# Wafer transfer arm for a plasma resist stripper

## Who needs it, and why
- Builders of resist strippers need an arm that turns about a vertical axis and moves single wafers between cassette and process chamber.
- Volume: 200 a year.

## What it must do
- Carry a blade and one wafer of up to 200 mm, 0.12 kg together.
- Reach: wafer centre out to 340 mm from the arm's axis, and in to 100 mm for turning.
- Serve stations 135° apart.
- Enter a station in a straight line of at least 180 mm, with the blade within 5° of that line. The line may pass beside the axis.
- Turn at 75°/s in each motion.
- Know its position at power-up.
- Give way in a collision. Survive a 30 N downward knock at the blade mount.

## Where it fits
- Host pads: M6 threads at 128 × 166 mm, the axis midway across and 70 mm behind the front pair. Two 6 mm dowels stand 24 mm inboard of the left threads. The arm and blade must be levelled in place.
- Footprint on the pads: 170 × 210 mm. Room: 100 mm above the pads; 200 mm below, within 150 mm of the axis.
- Mass: 4 kg at most.
- Blade: four M3 on 10 × 20 mm and a 4 × 4 × 20 key; wafer centre 150 mm ahead.

## Host electronics
- 24 V dc, 21 W in all: two brushed-motor outputs, two analogue position inputs, four limit inputs. A low limit input means stop.
- Nylon plugs of 6.35 mm pitch, pushed by hand with up to 50 N.

## Environment
- Clean room air, no vacuum. Wear debris must stay away from wafers.
- Continuous work, yearly service.

## Our shop
- Machining, sheet metal, gear cutting, grinding, printing and finishing; outside casting, moulding, electronics and catalogue suppliers.

**Design reasoning**

## What the moves and knocks ask

1. **Size the drives for inertia, not weight.** Both motions turn about vertical axes, so gravity puts no torque on the motors. Arm, blade and wafer have about 0.03 kg·m² at full reach. Reaching 75°/s (1.31 rad/s) in 0.25 s takes 0.03 × 5.2 = 0.16 N·m. The 30 N knock acts up to 232 mm from the column: 7.0 N·m of tilt.

## Keeping the blade's heading with two motors

2. **Use two parallel links between a head and a wrist.** They keep the wrist parallel to the head without belts or gears over the wafers.
   - A folding arm with a 2:1 belt gives an exact straight line, but puts belts and pulleys above the mounting level, where debris can reach wafers.
   - A slide needs 240 mm of travel, so a rail of over 300 mm must turn with the head, with its grease in the open.
   - The links alone move the wafer on an arc. Adding a little head rotation (theta) holds it on a line 189 mm beside the column for 200 mm, with the blade within 4.2°. The brief allows 5°.

3. **Make the links 210 mm long and swing them ±65°.** At the far end the wafer is 210 sin 65° + 176 = 366 mm forward and 81 mm aside, or 375 mm from the axis. At the other end it is 82 mm away. The head turns ±80°.

4. **Set the pivots 38 mm apart and the links at two heights.** At 65° the links' centrelines are only 38 cos 65° = 16 mm apart, less than their 25 mm width. On one level they would collide, so they stand 22 mm apart in height. Hard stops at ±69° keep them 21° short of dead centre.

## Two drives on one column

5. **Keep both motors on the frame, under the plate.** A hollow spindle turns the head, and a shaft inside it turns the lower link. A swing motor on the head would add 161 g to the moving mass and need a flexing power cable.

6. **Turn the head through an offset spur stage.** The column's centre is taken by the inner shaft, so a gearmotor cannot sit on it. A 50 rpm gearmotor drives 28 teeth into 112: 12.5 rpm, or 75°/s, and 0.35 × 4 = 1.4 N·m. The rating used is 1.0 N·m, with current limiting at 1.5 N·m peak. The spindle's bearings are 83 mm apart, so the knock loads each with 7.0 / 0.083 = 84 N.

7. **Turn the links through a worm.** A second spur stage would leave tooth play in the stroke. The inner shaft turns by theta and swing together, so it must reach 150°/s: a 1000 rpm motor on a 40-tooth wheel. A 500 rpm motor would give 75°/s, enough for one motion alone. With worm efficiency as low as 0.26, torque is 0.06 × 40 × 0.26 = 0.62 N·m. A 6 N spring pushes the worm's far bearing toward the wheel. The lever makes that 10 N at the mesh, which closes the play up to 10 / tan 20° × 16 mm = 0.44 N·m. Normal acceleration needs 0.16 N·m, and at most 0.32 N·m when both motions start together.

## Giving way in a collision

8. **Put a slip clutch in each drive.** Each gear sits between two friction washers under disc springs.
   - Theta: 2 × 0.3 × 180 N × 6.2 mm × 4 = 2.7 N·m.
   - Swing: 2 × 0.08 to 0.10 × 950 N × 10.5 mm = 1.6 to 2.0 N·m.
   - Swing slips first, so links that run hard into their stop do not drag the head round. The swing motor's steady push only stalls there: even with a worm efficiency of 0.42 on fresh grease it is at most 0.08 × 40 × 0.42 = 1.3 N·m.

## Position, limits and one moving lead

9. **Gear a potentiometer to each shaft.** It reads position at power-up without a homing move. Over ±84° the theta one turns 308° of its 340°. The inner shaft turns by theta and swing together, so its potentiometer has three turns.

10. **Watch the swing limits from the head.** The links' angle to the head is what matters, so that limit board rides on the theta gear. Its lead is the only wiring that moves. Wires cannot share the spindle, where the shaft leaves a 2 mm gap. The lead rolls in a tray at about 14 mm bend radius, in fine-stranded robot wire. Each light barrier feeds its wire only while lit, so a broken wire reads low.

## Pieces and materials

11. **Links, 6061-T6, 25 × 7 mm.** If one link took the whole knock at 65° of swing, 30 N × 224 mm on the half-width section at its clamp (81 mm³) gives 83 MPa.

12. **Deck, 6061-T6.** It holds the theta motor and the spindle's lower bearing, so one set-up fixes their 56 mm centre distance.

13. **Shafts, 303 stainless.** They are turned and ground for bearings and the lip ring. The worm is hardened 420, running on a bronze wheel.

## Making 200 a year

- Blocks, plates and links: milled from 6061-T6; the links and wrist body are anodised black. At this volume a casting die has little to repay it, and the bearing seats need machining anyway. Pocket corners get cutter radii.
- Connector bracket, covers, guard and pressure plates: laser-cut sheet; only the bracket is bent.
- Shafts and hubs: turned, then milled for flats.
- Gears: turned and hobbed, in 7075 and bronze.
- Bought: gearmotors, worm wheel, potentiometers, split gears, bearings, lip ring, coupling, disc springs, light barriers, plugs and fasteners.

## Assembly and service

1. Build the spindle with its lip ring, feedback gear and collars, and push it up into the mounting plate.
2. Hang the shelf. Add the theta gear with its tray and limit board, then the rear plate.
3. Aside, build the worm housing, swing shaft, both motors and the deck. Raise this group, its shaft through the spindle under a tapered sleeve that spares the lip, and screw it to the rear plate.
4. Fit the swing flag, pinion clutch, front plate, swing gear, guard and potentiometer.
5. Clamp the pedestal base; add the swing lug, pedestal and head.
6. Slide in the finished links and wrist, drop the guide shaft through, and tighten the link caps.
7. Add the blade block and rest, then tie the harness.

For service, a hatch in the worm housing reaches the clutch nut and grease, and the worm screws out endwise. The swing limit board comes off sideways once it is unplugged and unscrewed and its tie is cut.

## Check against the brief

- Payload 0.12 kg: carried, but the start in 0.25 s isn't shown yet. Accelerating the arm takes 0.16 of theta's 1.0 N·m and at most 0.32 of swing's 0.62 N·m, and the motors' own rotors come on top. Geared 400:1 and 200:1, they may need more than the arm, so work them out from the maker's inertia figures before release.
- Reach and fold: met, 375 and 82 mm.
- Stations 135° apart: met, 151° after the straight-line correction.
- Straight entry: met, 200 mm within 4.2°, ending 336 mm from the column; 180 mm ending at 340 mm stays within 4.9° before play. Tooth play adds up to 0.08°, so the gearhead's own play must be known before that end point is promised. The 200 mm only equal the largest wafer's diameter, so a deep cassette needs more travel and more blade rotation.
- 75°/s: met, also when both turn the same way and the inner shaft must make the sum: 1000 / 40 = 25 rpm, or 150°/s. The swing gearmotor then still gives 0.62 N·m, against at most 2 × 0.16 N·m for the arm, without the motor's rotor.
- Position at power-up: met; the potentiometers turn 308° of 340° and 553° of 1080°.
- Collision: missed at the links' folded stop. There 30 N at the wafer's centre, sideways toward the column, slips neither clutch, yet puts 30 × 176 / 13.6 = 388 N on a wrist pin, about 275 N of it on a bearing rated at 218 N static. The blade block needs a sprung detent that lets the blade turn aside at 10 N at the wafer's centre; how truly it returns must be tested. It then holds against 30 N only up to 10 × 150 / 30 = 50 mm ahead of the block's middle, 100 mm nearer the pin, where the bearing gets 275 × 76 / 176 = 119 N. Elsewhere, clutches to be set and tested.
- 30 N knock: stress met, 85 MPa at worst in the swing shaft, whose 303 yields at about 240 MPa. The link bearings could see 540 N; to be tested.
- Host pads and blade face: met. Four M6 jacks level the plate; one screw levels the blade from side to side. Fore and aft the blade can't be levelled on its own: missed until shims under it or a second jack are added.
- Footprint and room: met. The plate is 152 × 190 mm; the arm is 84 mm high, about 176 mm deep and 135 mm in radius below.
- Mass: estimated at 3.0 to 3.4 kg; to be weighed.
- Host electronics: two motors, two potentiometers and four light barriers match the outputs and inputs.
- Power: 24 V × 0.85 A + 0.35 W = 20.8 W of 21 W, not safely met, as current limits 2% high would break it. They must be set lower by their tolerance, and the torques reworked.
- Plug force: met. 50 N × 29.5 mm on the connector bracket gives 67 MPa; its 5052-H32 yields at about 190 MPa. The other five plugs hang on their leads and are held by hand.
- Debris: to be tested. The gears run open below the plate. The upper bearing and a 0.5 mm gap close the hole round the spindle, but the spindle's own bore leads up to the open clamp slit in the pedestal base. A 10 × 14 × 3 mm lip ring between shaft and spindle closes that bore just below the key pin's notch, which would lead round a ring at the very top; it costs a little friction.
- Continuous work: brushes, worm, lip ring and moving lead to be life-tested.
- Weak spots: theta tooth play of 0.06 mm at 44.8 mm radius is 0.5 mm at full reach, before the gearhead's own play. Heading stiffness falls toward ±65°, where the links' lever is 16 mm.

## Open points

Not yet in the model that follows: the blade's fore-and-aft levelling and the yielding blade mount, which hold up release. The mount's pivot, its spring and detent, and their room under the blade's screws and key have to be worked out.

design.py (build123d, millimetres) builds the pieces and their assembly, and ends with product, the parts list, where each made piece names the folder of its shop programs. Part 1 of 4:

FILE: design.py
"""Wafer handling theta arm: a parallelogram arm on two coaxial drives that hang under a mounting plate."""

import math

from build123d import *


# The column is the z axis. Names that end in _Z are levels from the underside of the mounting plate.
HEIGHT = 176  # of that underside above the floor
SKEW = -20  # the swing drive stands turned by this angle about the column
THETA_RANGE, SWING_RANGE = 80, 65  # each way: the head on the frame, and the links on the head
THETA_STOP, SWING_STOP = THETA_RANGE + 4, SWING_RANGE + 4  # where the lugs meet their stops; the links stay 21 degrees short of their dead centre
THETA_SENSOR, SWING_SENSOR = THETA_RANGE + 6, SWING_RANGE + 6  # a flag darkens its beam 2 degrees past the range, and still covers it at the stop
LEAD_IN = 0.3
SLIP, CLOSE_SLIP = 0.02, 0.01  # come off a shaft that slides into a reamed hole (a bought dowel's goes on the hole), and off a ground one that slides into a bearing
PRESS, LIGHT_PRESS = 0.02, 0.01  # interference of a pin, and of a bearing ring, which also has a shoulder, flange or cover to stop on
UP, DOWN, LEFT, RIGHT, FRONT, BACK = (0, 0, 1), (0, 0, -1), (-1, 0, 0), (1, 0, 0), (0, -1, 0), (0, 1, 0)

# Metric screws, by their thread
PITCH = {2: 0.4, 3: 0.5, 4: 0.7, 5: 0.8, 6: 1, 8: 1.25}
CLEARANCE = {2: 2.4, 3: 3.4, 4: 4.5, 5: 5.5, 6: 6.6}
CAP_HEAD = {2: 3.8, 3: 5.5, 4: 7, 5: 8.5}
COUNTERBORE = {3: 6, 4: 8, 5: 9, 6: 11}
COUNTERSINK = {2: 4.5, 3: 6.75, 4: 9}
PAN_HEAD = {2: (4, 1.6), 3: (5.6, 2.4)}
KEY = {2: 1.5, 3: 2.5, 4: 3, 5: 4}
POINT = 0.3  # height of a 118 degree drill point, in diameters
REAMING = 0.15  # left on the diameter by the drill

# Ball bearings: bore, outside, width, outside of the inner ring
MR106 = (6, 10, 3, 7.3)
B686 = (6, 13, 5, 8.2)
B696 = (6, 15, 5, 8.9)
B688 = (8, 16, 5, 10.6)
B6803 = (17, 26, 5, 19.9)
B6804 = (20, 32, 7, 23.8)
FLANGE_D, FLANGE_T = 18, 1.1  # of the flanged F688
RING_PROUD, LINK_FLOAT = 0.4, 0.1  # its inner ring stands out on both sides and carries the link; room over each link
RING_SEAT = 10.5  # a shoulder that bears on the inner ring of a 688
SPINDLE_WAVE = (31.6, 26.4, 0.4, 1.6)
WRIST_SHIM, WORM_SHIM = (7.3, 6.1, 0.3), (14.9, 12.5, 0.5)  # outside, inside, thickness; picked at assembly to take out the end play

# Links
LINK_L, LINK_W, LINK_T = 210, 25, 7
LINK_ROOT = 11  # beyond the pivot
LINK_THIN, LINK_STEP = 3.5, 22  # the wrist end is thinned, from this far before its pivot
PIVOTS = 38  # between the two links' pivots, front to back
LOWER_Z, UPPER_Z = 47, 69  # the links' middles
TOOLING_HOLES = [(-24, 0), (13 - LINK_L, 0)]
CAP_SCREWS, CAP_BACK, CAP_GAP, CAP_BAY, CAP_BAY_R = 7.5, LINK_W / 2, 0.3, 13.5, 2.2
SHAFT_D, FLAT = 8, 0.5
GUIDE_L = 20

# Head and pedestal
HEAD_LEFT, HEAD_WALL, HEAD_RIGHT = -16.5, 21.5, 29.5
YOKE_W = 31
PEDESTAL_W, BASE_LEFT = 52, -23
BASE_Z, PEDESTAL_Z, HEAD_Z = 15.5, 28.5, 42
LEG_Z, SHELF_HIGH_Z, HEAD_TOP_Z = 45.5, 64, 81
SHELF_LOW_Z, ROOF_Z = (z + LINK_T / 2 + LINK_FLOAT + RING_PROUD + FLANGE_T for z in (LOWER_Z, UPPER_Z))
HEAD_HOLE, HEAD_VENT = (-12.5, 58), (26.5, 53)  # x, z of the two holes in its front
HEAD_HOLE_SINK = 0.4
HEAD_SCREWS = [((HEAD_WALL + HEAD_RIGHT) / 2, y) for y in (-12, 0, 12)]
HEAD_DOWELS = [((HEAD_WALL + HEAD_RIGHT) / 2, y) for y in (-6, 6)]
PEDESTAL_SCREWS = [(x, y) for x in (-10.5, 23.5) for y in (-20.5, 20.5)]
PEDESTAL_DOWELS = [(-11, y) for y in (-11, 11)]
SLIT, BASE_SLIT_END, BASE_CLAMP_X, BASE_CLAMP_SEAT, BASE_CLAMP_Z = 2.5, -16, 14.5, 12, 21
KEY_PIN, KEY_PIN_L, KEY_PIN_Z, KEY_PIN_TIP = 3, 18, 23, 7.5  # clocks the base in a notch of the spindle

# Swing stop, in a room under the pedestal
ROOM_H, ROOM_W, ROOM_RIGHT, ROOM_CORNER, ROOM_FILLET, ROOM_HUB = 9.5, 46, 21, 10, 3.2, 20
SWING_LUG_Z, SWING_LUG_H, SWING_LUG_HUB, SWING_LUG_W, SWING_LUG_L = 29.5, 7, 17, 10, 15  # on a shoulder of the shaft: 1 over the base, 1.2 under the link bearing

# Wrist, about the point midway between its two pivots
WRIST_Z = (LOWER_Z + UPPER_Z) / 2
WRIST_LEFT, WRIST_RIGHT, WRIST_W, WRIST_CORNER, WRIST_T = -44, 14, 70, 20, 10
COVER_T, COVER_HUB_HOLE, RING_RELIEF = 1.5, 18, 8.2
WRIST_FACE = WRIST_T / 2 + COVER_T
BRACKET_H, BRACKET_POST, ARM_T, ARM_W, ARM_TIP, ARM_FILLET = 10.5, -17.5, 4, 32, 7.5, 6
PAD_CORNER, PAD_LEAN = (2.5, 0), 15  # the upper arm is widened under the blade block
BRACKET_SCREWS, BRACKET_SEAT = [(-25, -22), (-35, 0), (-25, 22)], 4
WRIST_DOWELS = [(-22, -8), (-22, 8)]
COVER_SCREWS = [(10.5, y) for y in (-28.5, -9.5, 9.5, 28.5)]
SIDE_HOLES, CORNER_HOLE, SIDE_HOLE_D = (-31.5, 0, 31.5), 2.5, 1.5
HUB_D, HUB_FACE, HUB_PILOT, HUB_SCREWS_R, HUB_THREAD = 17, (UPPER_Z - LOWER_Z - LINK_T) / 2, 7, 6, 5.5
HUB_FOOT, HUB_FLOOR = -1, -2  # the hub's inner face, and the floor of its room
BLOCK_L, BLOCK_W, BLOCK_H, BLOCK_AT = 28, 34, 9, (4, -7)
BLOCK_SCREWS, BLOCK_SEAT = [(-6, -11), (-6, -3.5)], 4.5
BLOCK_DOWELS, BLOCK_DOWEL = [(0.5, -7), (-7.5, -21)], 2.5
# The blade lies across the links and points to the front, the way that swing moves the wrist. An ear on the left of its head lies on the rest
BLADE_X, WAFER_AHEAD = 8, 150  # the blade's middle line, and the centre of its wafer before the block's
BLADE_SCREWS = [(BLADE_X + x, BLOCK_AT[1] + y) for x in (-5, 5) for y in (-10, 10)]
KEYWAY_L, KEYWAY_W, KEYWAY_DEPTH, KEYWAY_Y = 20, 4, 2, -3  # for the blade's key DIN 6885 A 4 x 4 x 20, which sets its heading; off centre, so that it goes on one way only
WAFER = (BLADE_X, BLOCK_AT[1] - WAFER_AHEAD)
BLADE_FACE = WRIST_FACE + BRACKET_H + BLOCK_H
REST_T, REST_ARM_T, REST_TIP, REST_TIP_W = 6.5, 4, -20.5, 8
REST_SCREWS, REST_JACK, REST_HOLES, REST_HOLE_D = 8, (-25, 0), [(-46.5, 14.5), (-48.5, -1.5)], 1

# Mounting plate
PLATE_L, PLATE_T, PLATE_FRONT, PLATE_BACK = 152, 15, -82, 108
HOST_HOLES = [(x, y) for x in (-64, 64) for y in (-70, 96)]
HOST_DOWELS = [(-40, -70), (-40, 96)]  # both on the left, so that the plate goes on one way only
LEVELLERS = [(x - math.copysign(11, x), y) for x, y in HOST_HOLES]  # a jack beside each bolt
PLATE_POCKETS = [(-70, -26, -60, 86), (40, 70, -60, 86), (-20, 34, 66, 102), (-20, 34, -70, -36)]  # x, x, y, y
POCKET_DEPTH, POCKET_R, SPINDLE_HOLE = 12, 8, 21

# Frame under the plate
FRONT_LEFT, FRONT_RIGHT, FRONT_Y, FRONT_T, FRONT_H = -19, 28, -75, 6, 81.5
FRONT_MIDDLE = (FRONT_LEFT + FRONT_RIGHT) / 2
FRONT_SCREWS, FRONT_SCREWS_Z, FRONT_SCREWS_SUNK = 15.5, -71.5, 0.4
FRONT_TOP_SCREWS = [(FRONT_MIDDLE + k * FRONT_SCREWS, FRONT_Y - FRONT_T / 2) for k in (-1, 0, 1)]
DECK_Z, DECK_TOP_Z, UPSTAND_Z, UPSTAND_T = -86.5, -77, -62, 11
DECK_T = DECK_TOP_Z - DECK_Z
DECK_HOLE, PINION_ROOM, DECK_FILLET = 23, 27, 10
DECK_STEP, DECK_STEP_R = (19.5, -42), 7  # the inner corner of the step in its underside, beside the gearhead
# The next sizes are in the turned frame of the swing drive: x along the worm, y across it
REAR_W, REAR_T, REAR_AT, REAR_WINDOW = 50, 8, (-4, 52), (30, 32)
REAR_SCREWS = [(REAR_AT[0] + x, REAR_AT[1]) for x in (-17, 17)]
REAR_DOWELS = [(REAR_AT[0] + x, REAR_AT[1]) for x in (-7, 7)]
HOUSING_Z, HOUSING_LEFT, HOUSING_RIGHT, HOUSING_BACK = -123, -29, 40, 36
HOUSING_H = DECK_Z - HOUSING_Z
HOUSING_CHAMFER, HOUSING_RIGHT_END, HOUSING_BACK_END = -22, 21, 22  # where the slanted faces begin
HOUSING_FRONT, HOUSING_FRONT_ENDS = -31.5, (-23, 31)  # this face stands square to the plate
HOUSING_SCREWS = [(-21, -18), (-23, 4), (29, 17), (22, -14)]
HOUSING_DOWELS = [(-10, -24), (32, 3)]
WHEEL_ROOM, HOUSING_FLOOR, HOUSING_HOLE = 38, 6, 13.5
WORM_Z, WORM_D, WORM_L, WORM_NECK = -104.5, 10, 20, 7.8
WORM_END, WORM_BEARINGS, WORM_FLAT_L = -43.5, (-26.5, 14), 7
MODULE, BACKLASH = 0.8, 0.03
SHAFT_MIDDLE_D = 10  # of the swing shaft: its shoulders stand on the wheel's hub and carry the lug
WHEEL_TEETH, WHEEL_W, WHEEL_D, WHEEL_FILM = 40, 6, 34.4, 0.01  # only the grease stands between worm and wheel
WORM_FLOAT = 0.15  # each way, of the worm's far bearing, which a spring presses toward the wheel
SPRING_WIRE, SPRING_D, SPRING_COILS, SPRING_FREE, SPRING_HOLE = 0.5, 4.5, 5, 12, 5
HATCH_L, HATCH_H, HATCH_R, HATCH_AT, HATCH_FLOOR = 26, 27, 5.5, (-3, -102.5), 10  # to the swing clutch's nut and set screw
LID_L, LID_H, LID_T, LID_AT, LID_SCREWS = 46, 31, 1.5, (-2.5, -103), [(-21, -113), (16.5, -96)]  # x, z
WORM_LEAD = math.pi * MODULE
WORM_Y = (WHEEL_TEETH * MODULE + WORM_D) / 2
SPRING_X, SPRING_L = WORM_BEARINGS[1] + B686[2] / 2, HOUSING_BACK - WORM_Y - B686[1] / 2
LANTERN_L, LANTERN_W, LANTERN_H, LANTERN_PLATE, LANTERN_PLATE_W = 36.5, 26, 36, 7, 40
WINDOW_L, WINDOW_H, WINDOW_R, WINDOW_AT = 23, 21, 4.5, -15.5
LANTERN_SCREWS = [(y, z) for y in (-9, 9) for z in (-14, 14)]
SPIGOT_L, SPIGOT_BORE = 2, 10
COUPLING_D, COUPLING_L, COUPLING_SCREWS = 16, 19, 5.5
MOTOR_FACE = HOUSING_LEFT - LANTERN_L
STAY_T, STAY_FOOT, STAY_RISER, STAY_ARM = 8, 8, 7.5, 14
STAY_SCREWS = [(MOTOR_FACE + LANTERN_PLATE / 2, WORM_Z + z) for z in (-3.5, 3.5)]  # x, z
PANEL_X, PANEL_Y, PANEL_W, PANEL_H, PANEL_T, PANEL_TOP_Z, PANEL_FLANGE = -101.5, -25, 40, 56, 2, -78.5, 22
PANEL_SCREWS, PANEL_SCREWS_Z, PANEL_PLUG_Z = 12, -127.5, -98

# Gearmotors
GEARHEAD, GEARHEAD_D, GEARHEAD_FLANGE, GEARHEAD_HOLES, PILOT_D, PILOT_H = 38, 37.6, 3.5, 31, 18, 2
MOTOR_SCREWS = [(x * GEARHEAD_HOLES / 2, y * GEARHEAD_HOLES / 2) for y in (-1, 1) for x in (-1, 1)]
THETA_GEARHEAD_L, SWING_GEARHEAD_L, GEARHEAD_SEAM = 30, 21, 4.5
MOTOR_D, MOTOR_L, MOTOR_CAP, MOTOR_TAG_L, MOTOR_TAGS = 26, 39, 4, 2, [(-3, -5), (3, -5)]
MOTOR_SHAFT, THETA_SHAFT_L, SWING_SHAFT_L = 6, 12, 19

# Slip clutches: a wheel between two friction washers, under a keyed plate and disc springs
# Each nut is set against a torque gauge. When the links run hard into the swing's stop, the swing clutch slips first, while the theta clutch and servo hold the head:
# the current that drives theta with 1.5 N m holds over 3 N m when the gearhead (65 %) is pushed backward. A steady push of either motor stalls at a stop: swing gives at most 0.08 N m x 40 x 0.42 = 1.3 N m
FRICTION_T, PRESSURE_T, PRESSURE_PLAY, DISCS = 1, 2, 0.2, 3  # the discs stand in series
THETA_DISC = (16, 8.2, 0.6, 0.93)  # outside, inside, sheet, height as set; 1.05 free: 180 N; dry, slips at 2.7 N m on the spindle (friction 0.3; 2.2 at 0.25)
SWING_DISC = (28, 12.2, 1, 1.5)  # 1.95 free: 950 N; greased, slips at 1.6 to 2 N m on the shaft (friction 0.08 to 0.1)
WHEEL_COLLAR_D, WHEEL_COLLAR, WHEEL_STEM, WHEEL_FLATS, WHEEL_PITCH, WHEEL_STEM_END = 28, 7, 12, 10.5, 1, 19
WHEEL_NUT_D, WHEEL_NUT_H = 21, 7.6

# Theta drive
PINION_TEETH, PINION_W, THETA_TEETH, THETA_W = 28, 6, 112, 5
MOTOR_Y = -(PINION_TEETH + THETA_TEETH) * MODULE / 2
CLUTCH_Z, CLUTCH_D, CLUTCH_COLLAR, CLUTCH_STEM, CLUTCH_FLATS, CLUTCH_L = -84, 16, 11, 8, 7, 35
CLUTCH_BORE_L, CLUTCH_SCREW = 10, 5.5
PINION_Z = CLUTCH_Z + CLUTCH_COLLAR + FRICTION_T
THETA_GEAR_Z, THETA_HUB_D, THETA_HUB_H = PINION_Z + (PINION_W - THETA_W) / 2, 40, 8.5  # the hub carries the swing limit board and is the drum of its lead
RELIEF_X, RELIEF_W, RELIEF_DEPTH = 5, 8, 2  # across that hub, under the light barriers' pins
CIRCLIP_T, CIRCLIP_W, CIRCLIP_LUG, CIRCLIP_HOLE, CIRCLIP_GAP, GROOVE_D, GROOVE_W = 1.2, 2.6, 4, 2, 3.6, 19, 1.3  # DIN 471 20 x 1.2, on which the gear stands
SPINDLE_D, SPINDLE_BORE, SPINDLE_COLLAR, SPINDLE_COLLAR_T, SPINDLE_TOP_D = 20, 14, 23, 2, 18
SPINDLE_Z, SPINDLE_TOP_Z, SPINDLE_FLAT_L = DECK_TOP_Z - 6, PEDESTAL_Z - 3, 5
PORT_Z, PORT_H, PORT_FLOOR = -47, 8, -1
SENSE_TEETH, SENSE_W, SENSE_Z, SENSE_HUB = 66, 4, -12.5, 29  # turns the theta potentiometer
COLLAR_D, COLLAR_T, LUG_W, LUG_L, LUG_R, SPACER_T = 28, 6.5, 13, 28, 3, 2
BOSS_W, BOSS_L = 8, 16  # for the collar's set screw
STOP_Z, FLAG_Z = (SENSE_Z + COLLAR_T / 2 - k * (SPACER_T + COLLAR_T) for k in (1, 2))
FLAG_R, FLAG_D, FLAG_L, FLAG_GAP = 15.5, 2, 10, 0.5
STOP_TIP, STOP_OFFSET = -4, 1.5  # of the theta stop screws
SHELF_LEFT, SHELF_RIGHT, SHELF_FRONT, SHELF_BACK, SHELF_Z, SHELF_T, SHELF_R = -37, -13, -45, 36, -36, 6, 3
POST_X, POST_Y, POST_T, POST_W, POST_SCREWS = -17, 24, 6, 14, 3.5
POST_H = -SHELF_Z - SHELF_T
POST_HOLES = [(POST_X, side * (POST_Y + k * POST_SCREWS)) for k in (-1, 1) for side in (-1, 1)]
BOARD_HOLES = POST_HOLES[2:]
STOPS = [side * (POST_Y + STOP_OFFSET) for side in (-1, 1)]

# Feedback: size 09 servo potentiometers, each geared about 1.8:1
POT_D, POT_L, POT_PILOT, POT_LIP, POT_GROOVE, POT_SHAFT, POT_SHAFT_L = 22.2, 14, 19.05, 1.6, 19.8, 3.175, 22
POT_TAGS, POT_TAGS_DEPTH, POT_TAGS_R, POT_SEAM = (-20, 0, 20), 9, 14, 7
CLEAT_R, CLEAT_D, CLEAT_H = 13.3, 6.4, 2.8
FINE_MODULE, FINE_BACKLASH = 0.5, 0.03
THETA_POT_TEETH, SWING_TEETH, SWING_POT_TEETH = 36, 94, 52
THETA_POT_X = -(SENSE_TEETH + THETA_POT_TEETH) * FINE_MODULE / 2
SWING_POT_X = (SWING_TEETH + SWING_POT_TEETH) * FINE_MODULE / 2
THETA_CLEATS, SWING_CLEATS = (90, 270), (60, 180, 300)
SPLIT_W, SPLIT_HUB_D, SPLIT_HUB_H, SPLIT_NOSE_D = 4, 8, 8, 4.8
GRIP_L, GRIP_W, GRIP_H, GRIP_SCREW, GRIP_SEAT = 6.5, 7, 4.5, 4.5, 1.5  # the clamp on that hub's slit nose
SWING_GEAR_Z, SWING_GEAR_W, SWING_HUB_D, SWING_HUB_H = -132, 4, 17, 6
INDEX_R, INDEX_ANGLE, INDEX_D, INDEX_L, INDEX_DROP = 20, 240, 3, 8, 5
SWING_SHAFT_Z, SWING_SHAFT_LONG = SWING_GEAR_Z - SWING_HUB_H, 200
HOLDER_L, HOLDER_W, HOLDER_T, HOLDER_CORNER, HOLDER_DROP = 35, 42, 4, 9, 20
HOLDER_POSTS = [(-3, y) for y in (-17.5, 17.5)]  # a standoff's corner clears the split gear by 1
HOLDER_Z = HOUSING_Z - HOLDER_DROP - HOLDER_T
GUARD_T, GUARD_DROP, GUARD_HOLES = 2, 15, [(-16, 26), (22, 21)]
GUARD_W, GUARD_FRONT, GUARD_BACK, GUARD_CORNER, GUARD_TONGUE = 52, -14, 31, 5, 15
GUARD_HUB_HOLE = 18
GUARD_Z = HOUSING_Z - GUARD_DROP - GUARD_T
STANDOFF_THREAD = 6

# Limit boards
BOARD_T, BOARD_THROAT, BOARD_HOLE, WIRE_HOLE = 1.6, 11, 3.2, 0.7
THETA_BOARD_HALF = [(21, 12), (6, 32), (-21.5, 32), (-21.5, 23), (-8, BOARD_THROAT), (0, BOARD_THROAT)]
THETA_PADS = [(3 - 4 * k, -28) for k in range(4)]
SWING_BOARD_Z, SWING_THROAT = THETA_GEAR_Z + THETA_W + THETA_HUB_H, 10.5
SWING_BOARD_CORNERS = [(-7, SWING_THROAT), (0, SWING_THROAT), (0, -SWING_THROAT), (-7, -SWING_THROAT), (-7, -21), (-3, -25), (12, -25), (25, -12), (25, 12)]
SWING_BOARD_SCREWS_R, SWING_BOARD_SCREWS_AT, SWING_BOARD_HOLE = 16.5, (-100, 0, 100), 2.2
THETA_BARRIERS, SWING_BARRIERS = (-THETA_SENSOR, THETA_SENSOR), (-SWING_SENSOR, SWING_SENSOR)
BARRIER_L, BARRIER_W, BARRIER_H, BARRIER_GAP, BARRIER_BASE = 6.4, 4.2, 5.4, 3, 1.5
BARRIER_PINS, BARRIER_HOLE = [(-2.3, -1), (-2.3, 1), (2.3, 1), (2.3, -1)], 0.8
# The swing board's wing lies along the tangent on which its lead leaves the drum. In the wing's frame x is the radius and y that tangent
WING_ANGLE, WING_CORNERS = 60, [(29.5, 6), (29.5, 27.5), (26.5, 30.5), (15, 30.5)]
WING_TIE_Y, WING_TIE_SPAN, TIE_HOLE, SOCKET_Y = 11, 4.8, 3, 27
SOCKET_PITCH, SOCKET_HOLE, SOCKET_W, SOCKET_H, SOCKET_FRONT, SOCKET_BACK, SOCKET_WALL = 2, 0.75, 9.9, 4.8, 6.25, 1.35, 0.5  # JST PH, side entry
SOCKET_DEPTH, SOCKET_PLUG_OUT, CONTACT_D, CONTACT_DEPTH = 4.85, 2, 1.5, 3

# Swing flag, in a seat across the swing shaft
FINGER_SEAT, FINGER_END, FINGER_W, FINGER_H, FINGER_PLAY, FINGER_SCREW, FINGER_THREAD = 4, 11.5, 4.5, 6, 0.1, 0.6, 5.5
FINGER_ARM, VANE_T, VANE_GAP = 1.5, 1.5, 1.2  # the arm passes 1 over the light barriers, the vane 1.2 over their floors

# Lead tray, in the swing drive's frame. It covers the theta gear, and the swing limit lead rolls in it between the drum and the rim
TRAY_T, TRAY_GAP, TRAY_HUB_GAP, TRAY_R, TRAY_RIM, TRAY_H, TRAY_SIDE = 1.5, 0.8, 0.6, 54, 2, 7.2, 28
TRAY_Z, TRAY_BACK = THETA_GEAR_Z + THETA_W + TRAY_GAP, REAR_AT[1] - REAR_T / 2
TRAY_RIM_END, TRAY_TIE_AT = 56, 48  # degrees
TRAY_PAD_L, TRAY_PAD_T, TRAY_SCREWS, TRAY_SCREWS_Z = 24, 6, [REAR_AT[0] + x for x in (-7, 7)], -61.5
TRAY_SCREWS_SUNK = 0.5  # their countersunk heads centre the tray, and so hold it level and clear of the gear
LOOP_D, LOOP_AT = 3.6, -2  # the lead's sleeve; the heading of its bend, which goes 25 degrees each way as theta goes from stop to stop
LOOP_IN, LOOP_OUT = (THETA_HUB_D + LOOP_D) / 2, TRAY_R - TRAY_RIM - LOOP_D / 2

# Harness
PLUG_PITCH, PLUG_L, PLUG_NOSE, PLUG_WALL, PLUG_SOCKET = 6.35, 27, 10, 0.5, 6
PLUG_BEHIND = 9  # the panel plug's rear face, from the front of its bracket
PAIR_D, WIRE_D, CORE_D, SHEATH_D, SLEEVE_D, TWIST, FAN = 1.5, 1.2, 1, 4, 4.4, 16, 13
TIE_W, TIE_T, TIE_BUNDLE, TIE_HEAD = 2.5, 1, 12, (5, 3.6, 4.7)
POST_TIE_Z, POST_BIGHT, REAR_TIE_Z = -10, (2.4, 3.3), -35
CLIP_AT, CLIP_LEAN = (23.5, HOUSING_FRONT, -102.5), 25
CLIP_W, CLIP_T, CLIP_GAP, CLIP_HOLE, CLIP_SCREW, CLIP_END = 10, 1.2, 0.2, 4.4, 10, 15  # nylon P-clip
TAG_L, LEAD_TAG_L, TAG_H, TAG_T = 26, 12, 8, 0.3


def polar(radius, angle, centre=(0, 0)):
    return centre[0] + radius * math.cos(math.radians(angle)), centre[1] + radius * math.sin(math.radians(angle))


def turned(points, angle=SKEW):
    """Points turned about the column: from the swing drive's frame into the plate's, or back."""
    c, s = math.cos(math.radians(angle)), math.sin(math.radians(angle))
    return [(x * c - y * s, x * s + y * c) for x, y in points]


def level(points, z):
    return [(x, y, z) for x, y in points]


def into(points, way):
    """Places for screws, pins or cutters that go in along way."""
    return [Location(Plane(point, z_dir=-Vector(way))) for point in points]


def round_body(profile):
    """A solid of revolution from (diameter, z) along its outside."""
    rim = [(d / 2, 0, z) for d, z in profile if d]
    return Solid.revolve(Face(Wire.make_polygon([(0, 0, profile[0][1]), *rim, (0, 0, profile[-1][1])])), 360, Axis.Z)


def hole(points, way, *profile):
    """Round holes, from (diameter, depth) along their wall."""
    with Locations(*into(points, way)):
        add(round_body([(d, -depth) for d, depth in profile]), mode=Mode.SUBTRACT)


def drill(points, way, d, depth, blind=False):
    hole(points, way, (d, 0), (d, depth), (0, depth + POINT * d * blind))


def tap(points, way, d, depth, blind=True):
    core, drilled = d - PITCH[d], depth + 3 * PITCH[d]
    hole(points, way, (d, 0), (d, depth), *([(core, depth), (core, drilled), (0, drilled + POINT * core)] if blind else []))


def ream(points, way, d, depth, blind=False):
    core, drilled = d - REAMING, depth + 1
    hole(points, way, (d + 2 * LEAD_IN, 0), (d, LEAD_IN), (d, depth), *([(core, depth), (core, drilled), (0, drilled + POINT * core)] if blind else []))


def counterbore(points, way, d, depth, seat=None):
    seat = seat or d + 0.5
    hole(points, way, (COUNTERBORE[d], 0), (COUNTERBORE[d], seat), (CLEARANCE[d], seat), (CLEARANCE[d], depth))


def countersink(points, way, d, depth, sunk=0):
    mouth = COUNTERSINK[d] + 2 * sunk
    hole(points, way, (mouth, 0), (CLEARANCE[d], (mouth - CLEARANCE[d]) / 2), (CLEARANCE[d], depth))


def slab(x0, x1, y0, y1, z0, z1, mode=Mode.ADD):
    with Locations((x0, y0, z0)):
        Box(x1 - x0, y1 - y0, z1 - z0, align=Align.MIN, mode=mode)


def stepped(steps, bore=0):
    """The half section of a turned piece, from (diameter, from, to) along z. Ends and the bore's mouths are chamfered."""
    points = []
    for k, (d, z0, z1) in enumerate(steps):
        low, high = (k == 0, k == len(steps) - 1)
        points += [(d / 2 - LEAD_IN, z0), (d / 2, z0 + LEAD_IN)] if low else [(d / 2, z0)]
        points += [(d / 2, z1 - LEAD_IN), (d / 2 - LEAD_IN, z1)] if high else [(d / 2, z1)]
    z0, z1, r = steps[0][1], steps[-1][2], bore / 2
    points += [(r + LEAD_IN, z1), (r, z1 - LEAD_IN), (r, z0 + LEAD_IN), (r + LEAD_IN, z0)] if bore else [(0, z1), (0, z0)]
    return Face(Wire.make_polygon([(x, 0, z) for x, z in points]))


def tip(module, teeth):
    return module * (teeth + 2)


def gear_outline(module, teeth, backlash):
    """Involute teeth of 20 degrees, the first on +x."""
    pitch = module * teeth / 2
    base, top, root = pitch * math.cos(math.radians(20)), pitch + module, pitch - 1.25 * module
    start, blend = max(base, root + 0.25 * module), math.degrees(0.2 * module / root)
    involute = lambda r: math.tan(a := math.acos(base / r)) - a
    half = lambda r: math.degrees((math.pi * module / 2 - backlash) / (2 * pitch) + involute(pitch) - involute(r))
    edges, foot = [], half(start) + blend
    for k in range(teeth):
        a, b = 360 * k / teeth, 360 * (k + 1) / teeth
        for side in (-1, 1):
            edges.append(Edge.make_three_point_arc(*[polar(r, a + side * half(r)) for r in (start, pitch, top)]))
            edges.append(Edge.make_line(polar(root, a + side * foot), polar(start, a + side * half(start))))
        edges.append(Edge.make_three_point_arc(*[polar(top, a + side * half(top)) for side in (-1, 0, 1)]))
        edges.append(Edge.make_three_point_arc(polar(root, a + foot), polar(root, (a + b) / 2), polar(root, b - foot)))
    return Face(Wire(edges))


def cut_teeth(module, teeth, backlash, z0, z1):
    """Takes the gaps between the teeth out of a turned blank."""
    gaps = Face(Wire.make_circle(tip(module, teeth) / 2 + 1)) - gear_outline(module, teeth, backlash)
    extrude(Pos(0, 0, z0) * gaps, z1 - z0, dir=UP, mode=Mode.SUBTRACT)


# ---------------------------------------------------------------- frame


def make_mounting_plate():
    with BuildPart() as plate:
        slab(-PLATE_L / 2, PLATE_L / 2, PLATE_FRONT, PLATE_BACK, 0, PLATE_T)
        with BuildSketch():  # lightening pockets
            for x0, x1, y0, y1 in PLATE_POCKETS:
                with Locations(((x0 + x1) / 2, (y0 + y1) / 2)):
                    RectangleRounded(x1 - x0, y1 - y0, POCKET_R)
        extrude(amount=POCKET_DEPTH, mode=Mode.SUBTRACT)
        drill([(0, 0, 0)], UP, SPINDLE_HOLE, PLATE_T)
        ream([(0, 0, 0)], UP, B6804[1], B6804[2] + SPINDLE_WAVE[3])  # seat of the 6804 and its wave washer
        counterbore(level(HOST_HOLES, PLATE_T), DOWN, 6, PLATE_T)
        ream(level(HOST_DOWELS, 0), UP, 6, PLATE_T)
        tap(level(LEVELLERS, PLATE_T), DOWN, 6, PLATE_T, blind=False)
        counterbore(level(FRONT_TOP_SCREWS + POST_HOLES, PLATE_T), DOWN, 3, PLATE_T)
        counterbore(level(turned(REAR_SCREWS), PLATE_T), DOWN, 4, PLATE_T)
        ream(level(turned(REAR_DOWELS), 0), UP, 4 + SLIP, PLATE_T)
    return plate.part


def make_front_plate():
    half = (FRONT_RIGHT - FRONT_LEFT) / 2
    with BuildPart() as plate:
        slab(-half, half, -FRONT_T, 0, -FRONT_H, 0)
        countersink([(x, -FRONT_T, FRONT_SCREWS_Z) for x in (-FRONT_SCREWS, FRONT_SCREWS)], BACK, 4, FRONT_T, FRONT_SCREWS_SUNK)
        tap([(x - FRONT_MIDDLE, y - FRONT_Y, 0) for x, y in FRONT_TOP_SCREWS], DOWN, 3, 10)
    return plate.part


def make_rear_plate():
    with BuildPart() as plate:
        slab(-REAR_W / 2, REAR_W / 2, -REAR_T / 2, REAR_T / 2, DECK_TOP_Z, 0)
        with BuildSketch(Plane.XZ):  # window
            with Locations((0, DECK_TOP_Z / 2)):
                RectangleRounded(*REAR_WINDOW, POCKET_R)
        extrude(amount=REAR_T / 2, both=True, mode=Mode.SUBTRACT)
        for z, way in ((0, DOWN), (DECK_TOP_Z, UP)):
            tap([(x - REAR_AT[0], 0, z) for x, _ in REAR_SCREWS], way, 4, 12)
            ream([(x - REAR_AT[0], 0, z) for x, _ in REAR_DOWELS], way, 4 - PRESS, 8, blind=True)
        countersink([(x - REAR_AT[0], REAR_T / 2, TRAY_SCREWS_Z) for x in TRAY_SCREWS], FRONT, 3, REAR_T, TRAY_SCREWS_SUNK)
    return plate.part


def housing_outline():
    """In the swing drive's frame, from the front left corner round to the left."""
    front = turned([(x, HOUSING_FRONT) for x in HOUSING_FRONT_ENDS], -SKEW)
    return [*front, (HOUSING_RIGHT, HOUSING_RIGHT_END), (HOUSING_BACK_END, HOUSING_BACK), (HOUSING_LEFT, HOUSING_BACK), (HOUSING_LEFT, HOUSING_CHAMFER)]


def make_deck():
    """Carries the theta motor and the spindle's lower bearing, so that one set-up gives the gears' centre distance."""
    front_left, _, right, _, _, left = turned(housing_outline())
    neck = (FRONT_LEFT, left[1] + (front_left[1] - left[1]) * (FRONT_LEFT - left[0]) / (front_left[0] - left[0]))
    back = turned([(REAR_AT[0] + side * REAR_W / 2, REAR_AT[1] + REAR_T / 2) for side in (1, -1)])
    waist = (FRONT_RIGHT, neck[1])
    with BuildPart() as deck:
        with BuildSketch() as outline:
            Polygon((FRONT_LEFT, FRONT_Y), (FRONT_RIGHT, FRONT_Y), waist, (HOUSING_FRONT_ENDS[1], HOUSING_FRONT), right, *back, left, neck, align=None)
            fillet([outline.vertices().sort_by_distance(corner)[0] for corner in (neck, waist)], DECK_FILLET)
        extrude(amount=DECK_T)
        with BuildSketch(Plane.XY.offset(DECK_T)):  # upstand for the front plate, scalloped round the pinion
            with Locations((FRONT_MIDDLE, FRONT_Y + UPSTAND_T / 2)):
                Rectangle(FRONT_RIGHT - FRONT_LEFT, UPSTAND_T)
            with Locations((0, MOTOR_Y)):
                Circle(PINION_ROOM / 2, mode=Mode.SUBTRACT)
        extrude(amount=UPSTAND_Z - DECK_TOP_Z)
        with BuildSketch():  # step beside the gearhead, up to the front plate's edge
            with Locations(DECK_STEP):
                RectangleRounded(2 * GEARHEAD, 2 * GEARHEAD, DECK_STEP_R, align=(Align.MIN, Align.MAX))
        extrude(amount=-FRONT_H - DECK_Z, mode=Mode.SUBTRACT)
        drill([(0, 0, DECK_T)], DOWN, DECK_HOLE, DECK_T)
        ream([(0, 0, DECK_T)], DOWN, B6803[1] - LIGHT_PRESS, B6803[2])
        ream([(0, MOTOR_Y, DECK_T)], DOWN, PILOT_D, DECK_T)
        motor = [(x, MOTOR_Y + y, 0) for x, y in MOTOR_SCREWS]
        tap(motor[:2], UP, 3, 8)
        tap(motor[2:], UP, 3, DECK_T, blind=False)
        tap([(FRONT_MIDDLE + x, FRONT_Y, FRONT_SCREWS_Z - DECK_Z) for x in (-FRONT_SCREWS, FRONT_SCREWS)], BACK, 4, UPSTAND_T, blind=False)
        counterbore(level(turned(HOUSING_SCREWS), DECK_T), DOWN, 4, DECK_T)
        drill(level(turned(REAR_SCREWS), DECK_T), DOWN, CLEARANCE[4], DECK_T)
        ream(level(turned(HOUSING_DOWELS), DECK_T), DOWN, 4 + SLIP, DECK_T)
        ream(level(turned(REAR_DOWELS), DECK_T), DOWN, 4 + SLIP, DECK_T)
    return deck.part


def clip_hole():
    """Where the cable clip's screw enters the housing's front, and its way, in the housing's own frame."""
    x, z = polar(CLIP_SCREW, 90 - CLIP_LEAN, CLIP_AT[::2])
    at, way = turned([(x, HOUSING_FRONT), BACK[:2]], -SKEW)
    return (*at, z - HOUSING_Z), (*way, 0)


def make_worm_housing():
    worm = (HOUSING_LEFT, WORM_Y, WORM_Z - HOUSING_Z)
    bore = WORM_BEARINGS[1] + B686[2] - HOUSING_LEFT
    with BuildPart() as housing:
        with BuildSketch():
            Polygon(*housing_outline(), align=None)
        extrude(amount=HOUSING_H)
        drill([(0, 0, HOUSING_H)], DOWN, WHEEL_ROOM, HOUSING_H - HOUSING_FLOOR)
        ream([(0, 0, 0)], UP, B688[1] - LIGHT_PRESS, B688[2])  # from below: its shoulder takes the worm's upward push
        drill([(0, 0, 0)], UP, HOUSING_HOLE, HOUSING_FLOOR)
        ream([worm], RIGHT, B696[1], WORM_BEARINGS[0] + B696[2] + 1 - HOUSING_LEFT)
        with BuildSketch(Plane.YZ.offset(HOUSING_LEFT)):  # the far bearing slides toward the wheel in an oblong seat
            with Locations(worm[1:]):
                SlotCenterToCenter(2 * WORM_FLOAT, B686[1] + SLIP)
        extrude(amount=bore, mode=Mode.SUBTRACT)
        drill([worm], RIGHT, SPIGOT_BORE, bore + 1, blind=True)
        with BuildSketch(Plane.XZ.offset(-HOUSING_BACK)):  # service hatch
            with Locations((HATCH_AT[0], HATCH_AT[1] - HOUSING_Z)):
                RectangleRounded(HATCH_L, HATCH_H, HATCH_R)
        extrude(amount=HOUSING_BACK - HATCH_FLOOR, mode=Mode.SUBTRACT)
        drill([(SPRING_X, HOUSING_BACK, worm[2])], FRONT, SPRING_HOLE, HOUSING_BACK - WORM_Y)
        tap([(x, HOUSING_BACK, z - HOUSING_Z) for x, z in LID_SCREWS], FRONT, 3, 5.5)
        tap([(HOUSING_LEFT, WORM_Y + y, worm[2] + z) for y, z in LANTERN_SCREWS], RIGHT, 3, 8.5)
        tap(level(HOUSING_SCREWS, HOUSING_H), DOWN, 4, 9)
        ream(level(HOUSING_DOWELS, HOUSING_H), DOWN, 4 - PRESS, 8, blind=True)
        tap(level(turned(GUARD_HOLES, -SKEW) + [(SWING_POT_X + x, y) for x, y in HOLDER_POSTS], 0), UP, 3, 7.5)
        at, way = clip_hole()
        tap([at], way, 4, 8)
    return housing.part


def make_service_cover():
    """Shuts the grease in behind the hatch and seats the worm's spring. Its y is the housing's z."""
    with BuildPart() as cover:
        slab(-LID_L / 2, LID_L / 2, -LID_H / 2, LID_H / 2, 0, LID_T)
        drill([(x - LID_AT[0], z - LID_AT[1], 0) for x, z in LID_SCREWS], UP, CLEARANCE[3], LID_T)
    return cover.part


def make_coupling_housing():
    """Stands off the worm housing along -x and carries the swing motor."""
    with BuildPart() as lantern:
        slab(-LANTERN_L, 0, -LANTERN_W / 2, LANTERN_W / 2, -LANTERN_H / 2, LANTERN_H / 2)
        slab(-LANTERN_L, LANTERN_PLATE - LANTERN_L, -LANTERN_PLATE_W / 2, LANTERN_PLATE_W / 2, -GEARHEAD / 2, GEARHEAD / 2)
        with BuildSketch(Plane.YZ):  # the spigot holds the worm's near bearing
            Circle((B696[1] - 2 * SLIP) / 2)
        extrude(amount=SPIGOT_L)
        chamfer(lantern.faces().sort_by(Axis.X)[-1].edges(), LEAD_IN)
        with BuildSketch(Plane.XZ):  # window for the coupling's screws
            with Locations((WINDOW_AT, 0)):
                RectangleRounded(WINDOW_L, WINDOW_H, WINDOW_R)
        extrude(amount=LANTERN_W / 2, both=True, mode=Mode.SUBTRACT)
        ream([(-LANTERN_L, 0, 0)], RIGHT, PILOT_D, LANTERN_L + WINDOW_AT)
        drill([(SPIGOT_L, 0, 0)], LEFT, SPIGOT_BORE, SPIGOT_L - WINDOW_AT)
        counterbore([(-LANTERN_L, y, z) for y, z in LANTERN_SCREWS], RIGHT, 3, LANTERN_L)
        tap([(-LANTERN_L, y, z) for y, z in MOTOR_SCREWS], RIGHT, 3, LANTERN_PLATE, blind=False)
        tap([(x - HOUSING_LEFT, -LANTERN_PLATE_W / 2, z - WORM_Z) for x, z in STAY_SCREWS], BACK, 3, 7)
    return lantern.part


def make_bracket_stay():
    """Runs from the edge of the coupling housing to the back of the connector bracket, which lies on y = 0."""
    left, right, end = PANEL_X - PANEL_SCREWS - 5, PANEL_X + PANEL_SCREWS + 5, MOTOR_FACE + LANTERN_PLATE
    low, foot, under, top = PANEL_SCREWS_Z - STAY_FOOT / 2, PANEL_SCREWS_Z + STAY_FOOT / 2, WORM_Z - STAY_ARM / 2, WORM_Z + STAY_ARM / 2
    reach = WORM_Y - LANTERN_PLATE_W / 2 - PANEL_Y - PANEL_T
    with BuildPart() as stay:
        with BuildSketch(Plane.XZ) as outline:
            inside = [(right, under), (right - STAY_RISER, foot)]
            Polygon((left, low), (right, low), inside[0], (end, under), (end, top), (right - STAY_RISER, top), inside[1], (left, foot), align=None)
            fillet([outline.vertices().sort_by_distance(corner)[0] for corner in inside], 6)
        extrude(amount=-STAY_T)
        slab(MOTOR_FACE, end, STAY_T, reach, under, top)
        drill([(x, 0, z) for x, z in STAY_SCREWS], BACK, CLEARANCE[3], reach)
        tap([(PANEL_X + side * PANEL_SCREWS, 0, PANEL_SCREWS_Z) for side in (-1, 1)], BACK, 3, STAY_T, blind=False)
    return stay.part


def plug_size(columns, rows):
    return columns * PLUG_PITCH + 2 * PLUG_WALL, rows * PLUG_PITCH + 2 * PLUG_WALL


def panel_cutout():
    high, wide = plug_size(3, 2)
    return wide + 0.4, high + 4.4


def make_connector_bracket():
    """Its front lies on y = 0, its top on z = 0."""
    with BuildPart() as bracket:
        with BuildSketch(Plane.YZ) as section:
            Polygon((0, -PANEL_H), (PANEL_T, -PANEL_H), (PANEL_T, -PANEL_T), (PANEL_FLANGE, -PANEL_T), (PANEL_FLANGE, 0), (0, 0), align=None)
            fillet(section.vertices().sort_by_distance((0, 0))[0], 2 * PANEL_T)
            fillet(section.vertices().sort_by_distance((PANEL_T, -PANEL_T))[0], PANEL_T)
        extrude(amount=PANEL_W / 2, both=True)
        with BuildSketch(Plane.XZ):  # cut-out for the six-way panel plug of 6.35 mm pitch
            with Locations((0, PANEL_PLUG_Z - PANEL_TOP_Z)):
                Rectangle(*panel_cutout())
        extrude(amount=-PANEL_T, mode=Mode.SUBTRACT)
        drill([(side * PANEL_SCREWS, 0, PANEL_SCREWS_Z - PANEL_TOP_Z) for side in (-1, 1)], BACK, CLEARANCE[3], PANEL_T)
    return bracket.part


def make_shelf():
    with BuildPart() as shelf:
        slab(SHELF_LEFT, SHELF_RIGHT, SHELF_FRONT, SHELF_BACK, 0, SHELF_T)
        fillet(shelf.edges().filter_by(Axis.Z).sort_by_distance((SHELF_RIGHT, SHELF_FRONT, 0))[0], SHELF_R)
        ream([(THETA_POT_X, 0, 0)], UP, POT_PILOT, SHELF_T)  # size 09 servo mount
        tap(level([polar(CLEAT_R, a, (THETA_POT_X, 0)) for a in THETA_CLEATS], 0), UP, 2, SHELF_T, blind=False)
        counterbore(level(POST_HOLES[:2], 0), UP, 3, SHELF_T)
        drill(level(BOARD_HOLES, 0), UP, CLEARANCE[3], SHELF_T)
    return shelf.part


def make_post():
    with BuildPart() as post:
        slab(-POST_T / 2, POST_T / 2, -POST_W / 2, POST_W / 2, -POST_H, 0)
        tap([(0, y, 0) for y in (-POST_SCREWS, POST_SCREWS)], DOWN, 3, 10)
        tap([(0, y, -POST_H) for y in (-POST_SCREWS, POST_SCREWS)], UP, 3, 7)
        tap([(-POST_T / 2, STOP_OFFSET, STOP_Z)], RIGHT, 3, POST_T, blind=False)  # stop screw
    return post.part


def make_pot_holder():
    with BuildPart() as holder:
        with BuildSketch() as outline:
            Rectangle(HOLDER_L, HOLDER_W)
            chamfer(outline.vertices(), HOLDER_CORNER)
        extrude(amount=HOLDER_T)
        ream([(0, 0, 0)], UP, POT_PILOT, HOLDER_T)  # size 09 servo mount
        tap(level([polar(CLEAT_R, a) for a in SWING_CLEATS], 0), UP, 2, HOLDER_T, blind=False)
        drill(level(HOLDER_POSTS, 0), UP, CLEARANCE[3], HOLDER_T)
    return holder.part


def make_gear_guard():
    """Keeps the harness out of the swing gear. The corner toward the potentiometer is cut back."""
    half = GUARD_W / 2
    with BuildPart() as guard:
        with BuildSketch() as outline:
            Polygon((-half, GUARD_FRONT), (GUARD_TONGUE, GUARD_FRONT), (half, 0), (half, GUARD_BACK), (-half, GUARD_BACK), align=None)
            chamfer([outline.vertices().sort_by_distance(corner)[0] for corner in ((-half, GUARD_FRONT), (half, GUARD_BACK), (-half, GUARD_BACK))], GUARD_CORNER)
        extrude(amount=GUARD_T)
        drill([(0, 0, 0)], UP, GUARD_HUB_HOLE, GUARD_T)
        drill(level(GUARD_HOLES, 0), UP, CLEARANCE[3], GUARD_T)
    return guard.part

def make_lead_tray():
    """Screwed to the rear plate, over the theta gear. Its rim leads the swing limit lead's loop."""
    with BuildPart() as tray:
        with BuildSketch() as floor:
            Circle(TRAY_R)
            with Locations((-TRAY_SIDE, -TRAY_SIDE)):
                Rectangle(TRAY_SIDE + TRAY_R, TRAY_SIDE + TRAY_BACK, align=Align.MIN, mode=Mode.INTERSECT)
            fillet(floor.vertices().sort_by_distance((-TRAY_SIDE, -TRAY_SIDE))[0], TRAY_SIDE)
        extrude(amount=TRAY_T)
        with BuildSketch():  # rim
            Circle(TRAY_R)
            Circle(TRAY_R - TRAY_RIM, mode=Mode.SUBTRACT)
            Polygon((0, 0), (0, -TRAY_SIDE), (2 * TRAY_R, -TRAY_SIDE), polar(2 * TRAY_R, TRAY_RIM_END), align=None, mode=Mode.INTERSECT)
        extrude(amount=TRAY_H)
        slab(REAR_AT[0] - TRAY_PAD_L / 2, REAR_AT[0] + TRAY_PAD_L / 2, TRAY_BACK - TRAY_PAD_T, TRAY_BACK, 0, TRAY_H)
        drill([(0, 0, 0)], UP, THETA_HUB_D + 2 * TRAY_HUB_GAP, TRAY_T)
        drill([(*polar(LOOP_OUT - (LOOP_D + TIE_T) / 2, TRAY_TIE_AT), 0)], UP, TIE_HOLE, TRAY_T)
        tap([(x, TRAY_BACK, TRAY_SCREWS_Z - TRAY_Z) for x in TRAY_SCREWS], FRONT, 3, TRAY_PAD_T, blind=False)
    return tray.part


SWING_BOARD_SCREWS = [polar(SWING_BOARD_SCREWS_R, angle) for angle in SWING_BOARD_SCREWS_AT]
SOCKET_PINS = [(k - 1.5) * SOCKET_PITCH for k in range(4)]
SWING_PADS = turned([(LOOP_IN + x, SOCKET_Y) for x in SOCKET_PINS], WING_ANGLE)
WING_TIE_HOLES = turned([(LOOP_IN + side * (WING_TIE_SPAN + TIE_T) / 2, WING_TIE_Y) for side in (-1, 1)], WING_ANGLE)


def board_holes(screws, screw_hole, pads, pad_hole, barriers):
    drill(level(screws, 0), UP, screw_hole, BOARD_T)
    drill(level(pads, 0), UP, pad_hole, BOARD_T)
    for angle in barriers:
        drill(level(turned([(FLAG_R + x, y) for x, y in BARRIER_PINS], angle), 0), UP, BARRIER_HOLE, BOARD_T)


def make_theta_limit_board():
    """A horseshoe round the spindle, with a light barrier at each end of the flag's travel."""
    with BuildPart() as board:
        with BuildSketch():
            Polygon(*THETA_BOARD_HALF, *[(x, -y) for x, y in THETA_BOARD_HALF[::-1]], align=None)
            Circle(BOARD_THROAT, mode=Mode.SUBTRACT)
        extrude(amount=BOARD_T)
        board_holes(BOARD_HOLES, BOARD_HOLE, THETA_PADS, WIRE_HOLE, THETA_BARRIERS)
    return board.part


def make_swing_limit_board():
    """The same circuit on the theta gear's hub. It turns with the head, and so watches the links' own angle. Unplugged, it comes off sideways."""
    with BuildPart() as board:
        with BuildSketch():
            Polygon(*SWING_BOARD_CORNERS, *turned(WING_CORNERS, WING_ANGLE), align=None)
            Circle(SWING_THROAT, mode=Mode.SUBTRACT)
        extrude(amount=BOARD_T)
        board_holes(SWING_BOARD_SCREWS, SWING_BOARD_HOLE, SWING_PADS, SOCKET_HOLE, SWING_BARRIERS)
        drill(level(WING_TIE_HOLES, 0), UP, TIE_HOLE, BOARD_T)
    return board.part


# ---------------------------------------------------------------- theta drive

SPINDLE_STEPS = [(B6803[0] - CLOSE_SLIP, SPINDLE_Z, DECK_TOP_Z), (SPINDLE_D - SLIP, DECK_TOP_Z, -SPINDLE_COLLAR_T), (SPINDLE_COLLAR, -SPINDLE_COLLAR_T, 0), (B6804[0] + LIGHT_PRESS, 0, BASE_Z), (SPINDLE_TOP_D - SLIP, BASE_Z, SPINDLE_TOP_Z)]
THETA_GEAR_STEPS = [(tip(MODULE, THETA_TEETH), 0, THETA_W), (THETA_HUB_D, THETA_W, THETA_W + THETA_HUB_H)]
PINION_STEPS = [(tip(MODULE, PINION_TEETH), 0, PINION_W)]
SENSE_STEPS = [(tip(FINE_MODULE, SENSE_TEETH), 0, SENSE_W), (SENSE_HUB, SENSE_W, -SPINDLE_COLLAR_T - SENSE_Z)]
CLUTCH_KEY, CLUTCH_THREAD = CLUTCH_COLLAR + PINION_W + 1.5 * FRICTION_T, CLUTCH_COLLAR + PINION_W + 2 * FRICTION_T + PRESSURE_T  # where the flats and the thread begin
CLUTCH_STEPS = [(CLUTCH_D, 0, CLUTCH_COLLAR), (CLUTCH_STEM - 2 * SLIP, CLUTCH_COLLAR, CLUTCH_THREAD), (CLUTCH_STEM, CLUTCH_THREAD, CLUTCH_L)]
WEB_HOLES, WEB_HOLE_D = [polar(31, 45 * k + 22.5) for k in range(8)], 14
THETA_SCREW, SENSE_SCREW = THETA_W + 4.8, SENSE_W + 3
THETA_FLAT, SENSE_FLAT, COLLAR_FLATS = THETA_GEAR_Z + THETA_SCREW, SENSE_Z + SENSE_SCREW, [STOP_Z, FLAG_Z]
NOTCH_Z = KEY_PIN_Z - 0.5  # the middle of the notch's round end
SEAL_T = 3  # of the lip ring between spindle and swing shaft
SEAL_Z = NOTCH_Z - KEY_PIN / 2 - 0.5 - SEAL_T  # just below that notch, which would lead debris round it


def make_spindle():
    with BuildPart() as spindle:
        revolve(stepped(SPINDLE_STEPS, SPINDLE_BORE), Axis.Z)
        add(Pos(0, 0, THETA_GEAR_Z - GROOVE_W) * make_washer(SPINDLE_COLLAR, GROOVE_D, GROOVE_W), mode=Mode.SUBTRACT)  # for the circlip
        for z, facing in ((THETA_FLAT, 180), (SENSE_FLAT, 0), *[(z, 90) for z in COLLAR_FLATS]):  # for the set screws of gears and collars
            with Locations(Rot(0, 0, facing)):
                slab(SPINDLE_D / 2 - FLAT, SPINDLE_D, -SPINDLE_D / 2, SPINDLE_D / 2, z - SPINDLE_FLAT_L / 2, z + SPINDLE_FLAT_L / 2, Mode.SUBTRACT)
        with BuildSketch(Plane.XZ):  # notch for the key pin
            SlotCenterPoint((0, SPINDLE_TOP_Z), (0, NOTCH_Z), KEY_PIN)
        extrude(amount=-SPINDLE_D / 2, mode=Mode.SUBTRACT)
        slab(PORT_FLOOR, SPINDLE_D, -SPINDLE_D, SPINDLE_D, PORT_Z - PORT_H / 2, PORT_Z + PORT_H / 2, Mode.SUBTRACT)  # port for the swing flag
    return spindle.part


def make_theta_gear():
    top = THETA_W + THETA_HUB_H
    with BuildPart() as gear:
        revolve(stepped(THETA_GEAR_STEPS, SPINDLE_D), Axis.Z)
        cut_teeth(MODULE, THETA_TEETH, BACKLASH, 0, THETA_W)
        drill(level(WEB_HOLES, 0), UP, WEB_HOLE_D, THETA_W)
        slab(RELIEF_X - RELIEF_W / 2, RELIEF_X + RELIEF_W / 2, -THETA_HUB_D, THETA_HUB_D, top - RELIEF_DEPTH, top, Mode.SUBTRACT)
        tap(level(SWING_BOARD_SCREWS, top), DOWN, 2, 5.5)
        tap([(-THETA_HUB_D / 2, 0, THETA_SCREW)], RIGHT, 4, THETA_HUB_D / 2, blind=False)
    return gear.part


def make_theta_feedback_gear():
    with BuildPart() as gear:
        revolve(stepped(SENSE_STEPS, SPINDLE_D), Axis.Z)
        cut_teeth(FINE_MODULE, SENSE_TEETH, FINE_BACKLASH, 0, SENSE_W)
        tap([(SENSE_HUB / 2, 0, SENSE_SCREW)], LEFT, 3, SENSE_HUB / 2, blind=False)
    return gear.part


def make_pinion():
    """Turns on the clutch hub, between two friction washers."""
    with BuildPart() as pinion:
        revolve(stepped(PINION_STEPS, CLUTCH_STEM), Axis.Z)
        cut_teeth(MODULE, PINION_TEETH, BACKLASH, 0, PINION_W)
    return pinion.part


def two_flats(stem, across, z0, z1):
    for y in (-across / 2 - stem, across / 2):
        slab(-stem, stem, y, y + stem, z0, z1, Mode.SUBTRACT)


def make_clutch_hub():
    """Its stem ends in M8. Two flats key the pressure plate and take a spanner while the nut is set."""
    with BuildPart() as hub:
        revolve(stepped(CLUTCH_STEPS), Axis.Z)
        two_flats(CLUTCH_STEM, CLUTCH_FLATS, CLUTCH_KEY, CLUTCH_L)
        ream([(0, 0, 0)], UP, MOTOR_SHAFT, CLUTCH_BORE_L, blind=True)
        tap([(0, -CLUTCH_D / 2, CLUTCH_SCREW)], BACK, 3, CLUTCH_D / 2, blind=False)
    return hub.part


def pressure_plate(outside, stem, across):
    """Keyed on the hub's flats, so that both friction washers carry torque and the nut carries none."""
    with BuildPart() as plate:
        with BuildSketch() as keyhole:
            Circle((stem + PRESSURE_PLAY) / 2)
            Rectangle(outside, across + PRESSURE_PLAY, mode=Mode.INTERSECT)
        Cylinder(outside / 2, PRESSURE_T, align=(Align.CENTER, Align.CENTER, Align.MIN))
        extrude(keyhole.sketch, PRESSURE_T, mode=Mode.SUBTRACT)
    return plate.part


def make_theta_pressure_plate():
    return pressure_plate(CLUTCH_D, CLUTCH_STEM, CLUTCH_FLATS)


def make_lug_collar():
    """Set on a flat of the spindle. One meets the stop screws with its lug, the other carries the flag pin."""
    with BuildPart() as collar:
        with BuildSketch() as outline:
            Circle(COLLAR_D / 2)
            Rectangle(LUG_L, LUG_W, align=(Align.MIN, Align.CENTER))
            Rectangle(BOSS_W, BOSS_L, align=(Align.CENTER, Align.MIN))
            fillet([corner for corner in outline.vertices() if abs(Vector(corner).length - COLLAR_D / 2) < 0.01], LUG_R)
        extrude(amount=COLLAR_T / 2, both=True)
        ream([(0, 0, COLLAR_T / 2)], DOWN, SPINDLE_D, COLLAR_T)
        ream([(FLAG_R, 0, COLLAR_T / 2)], DOWN, FLAG_D - PRESS, COLLAR_T)
        tap([(0, BOSS_L, 0)], FRONT, 4, BOSS_L, blind=False)
    return collar.part


def make_pedestal_base():
    """Clocked on the spindle's end by the key pin, and clamped there for good before the pedestal goes on."""
    high = PEDESTAL_Z - BASE_Z
    with BuildPart() as base:
        slab(BASE_LEFT, HEAD_RIGHT, -PEDESTAL_W / 2, PEDESTAL_W / 2, 0, high)
        ream([(0, 0, 0)], UP, SPINDLE_TOP_D, high)
        with BuildSketch():  # clamp slit
            with Locations(((HEAD_RIGHT + BASE_SLIT_END) / 2, 0)):
                SlotCenterToCenter(HEAD_RIGHT - BASE_SLIT_END, SLIT)
        extrude(amount=high, mode=Mode.SUBTRACT)
        counterbore([(BASE_CLAMP_X, PEDESTAL_W / 2, BASE_CLAMP_Z - BASE_Z)], FRONT, 5, PEDESTAL_W / 2, PEDESTAL_W / 2 - BASE_CLAMP_SEAT)
        tap([(BASE_CLAMP_X, 0, BASE_CLAMP_Z - BASE_Z)], FRONT, 5, 15)
        ream([(0, PEDESTAL_W / 2, KEY_PIN_Z - BASE_Z)], FRONT, KEY_PIN - PRESS, PEDESTAL_W / 2)
        tap(level(PEDESTAL_SCREWS, 0), UP, 4, high, blind=False)
        ream(level(PEDESTAL_DOWELS, high), DOWN, 3 - PRESS, 6, blind=True)
    return base.part
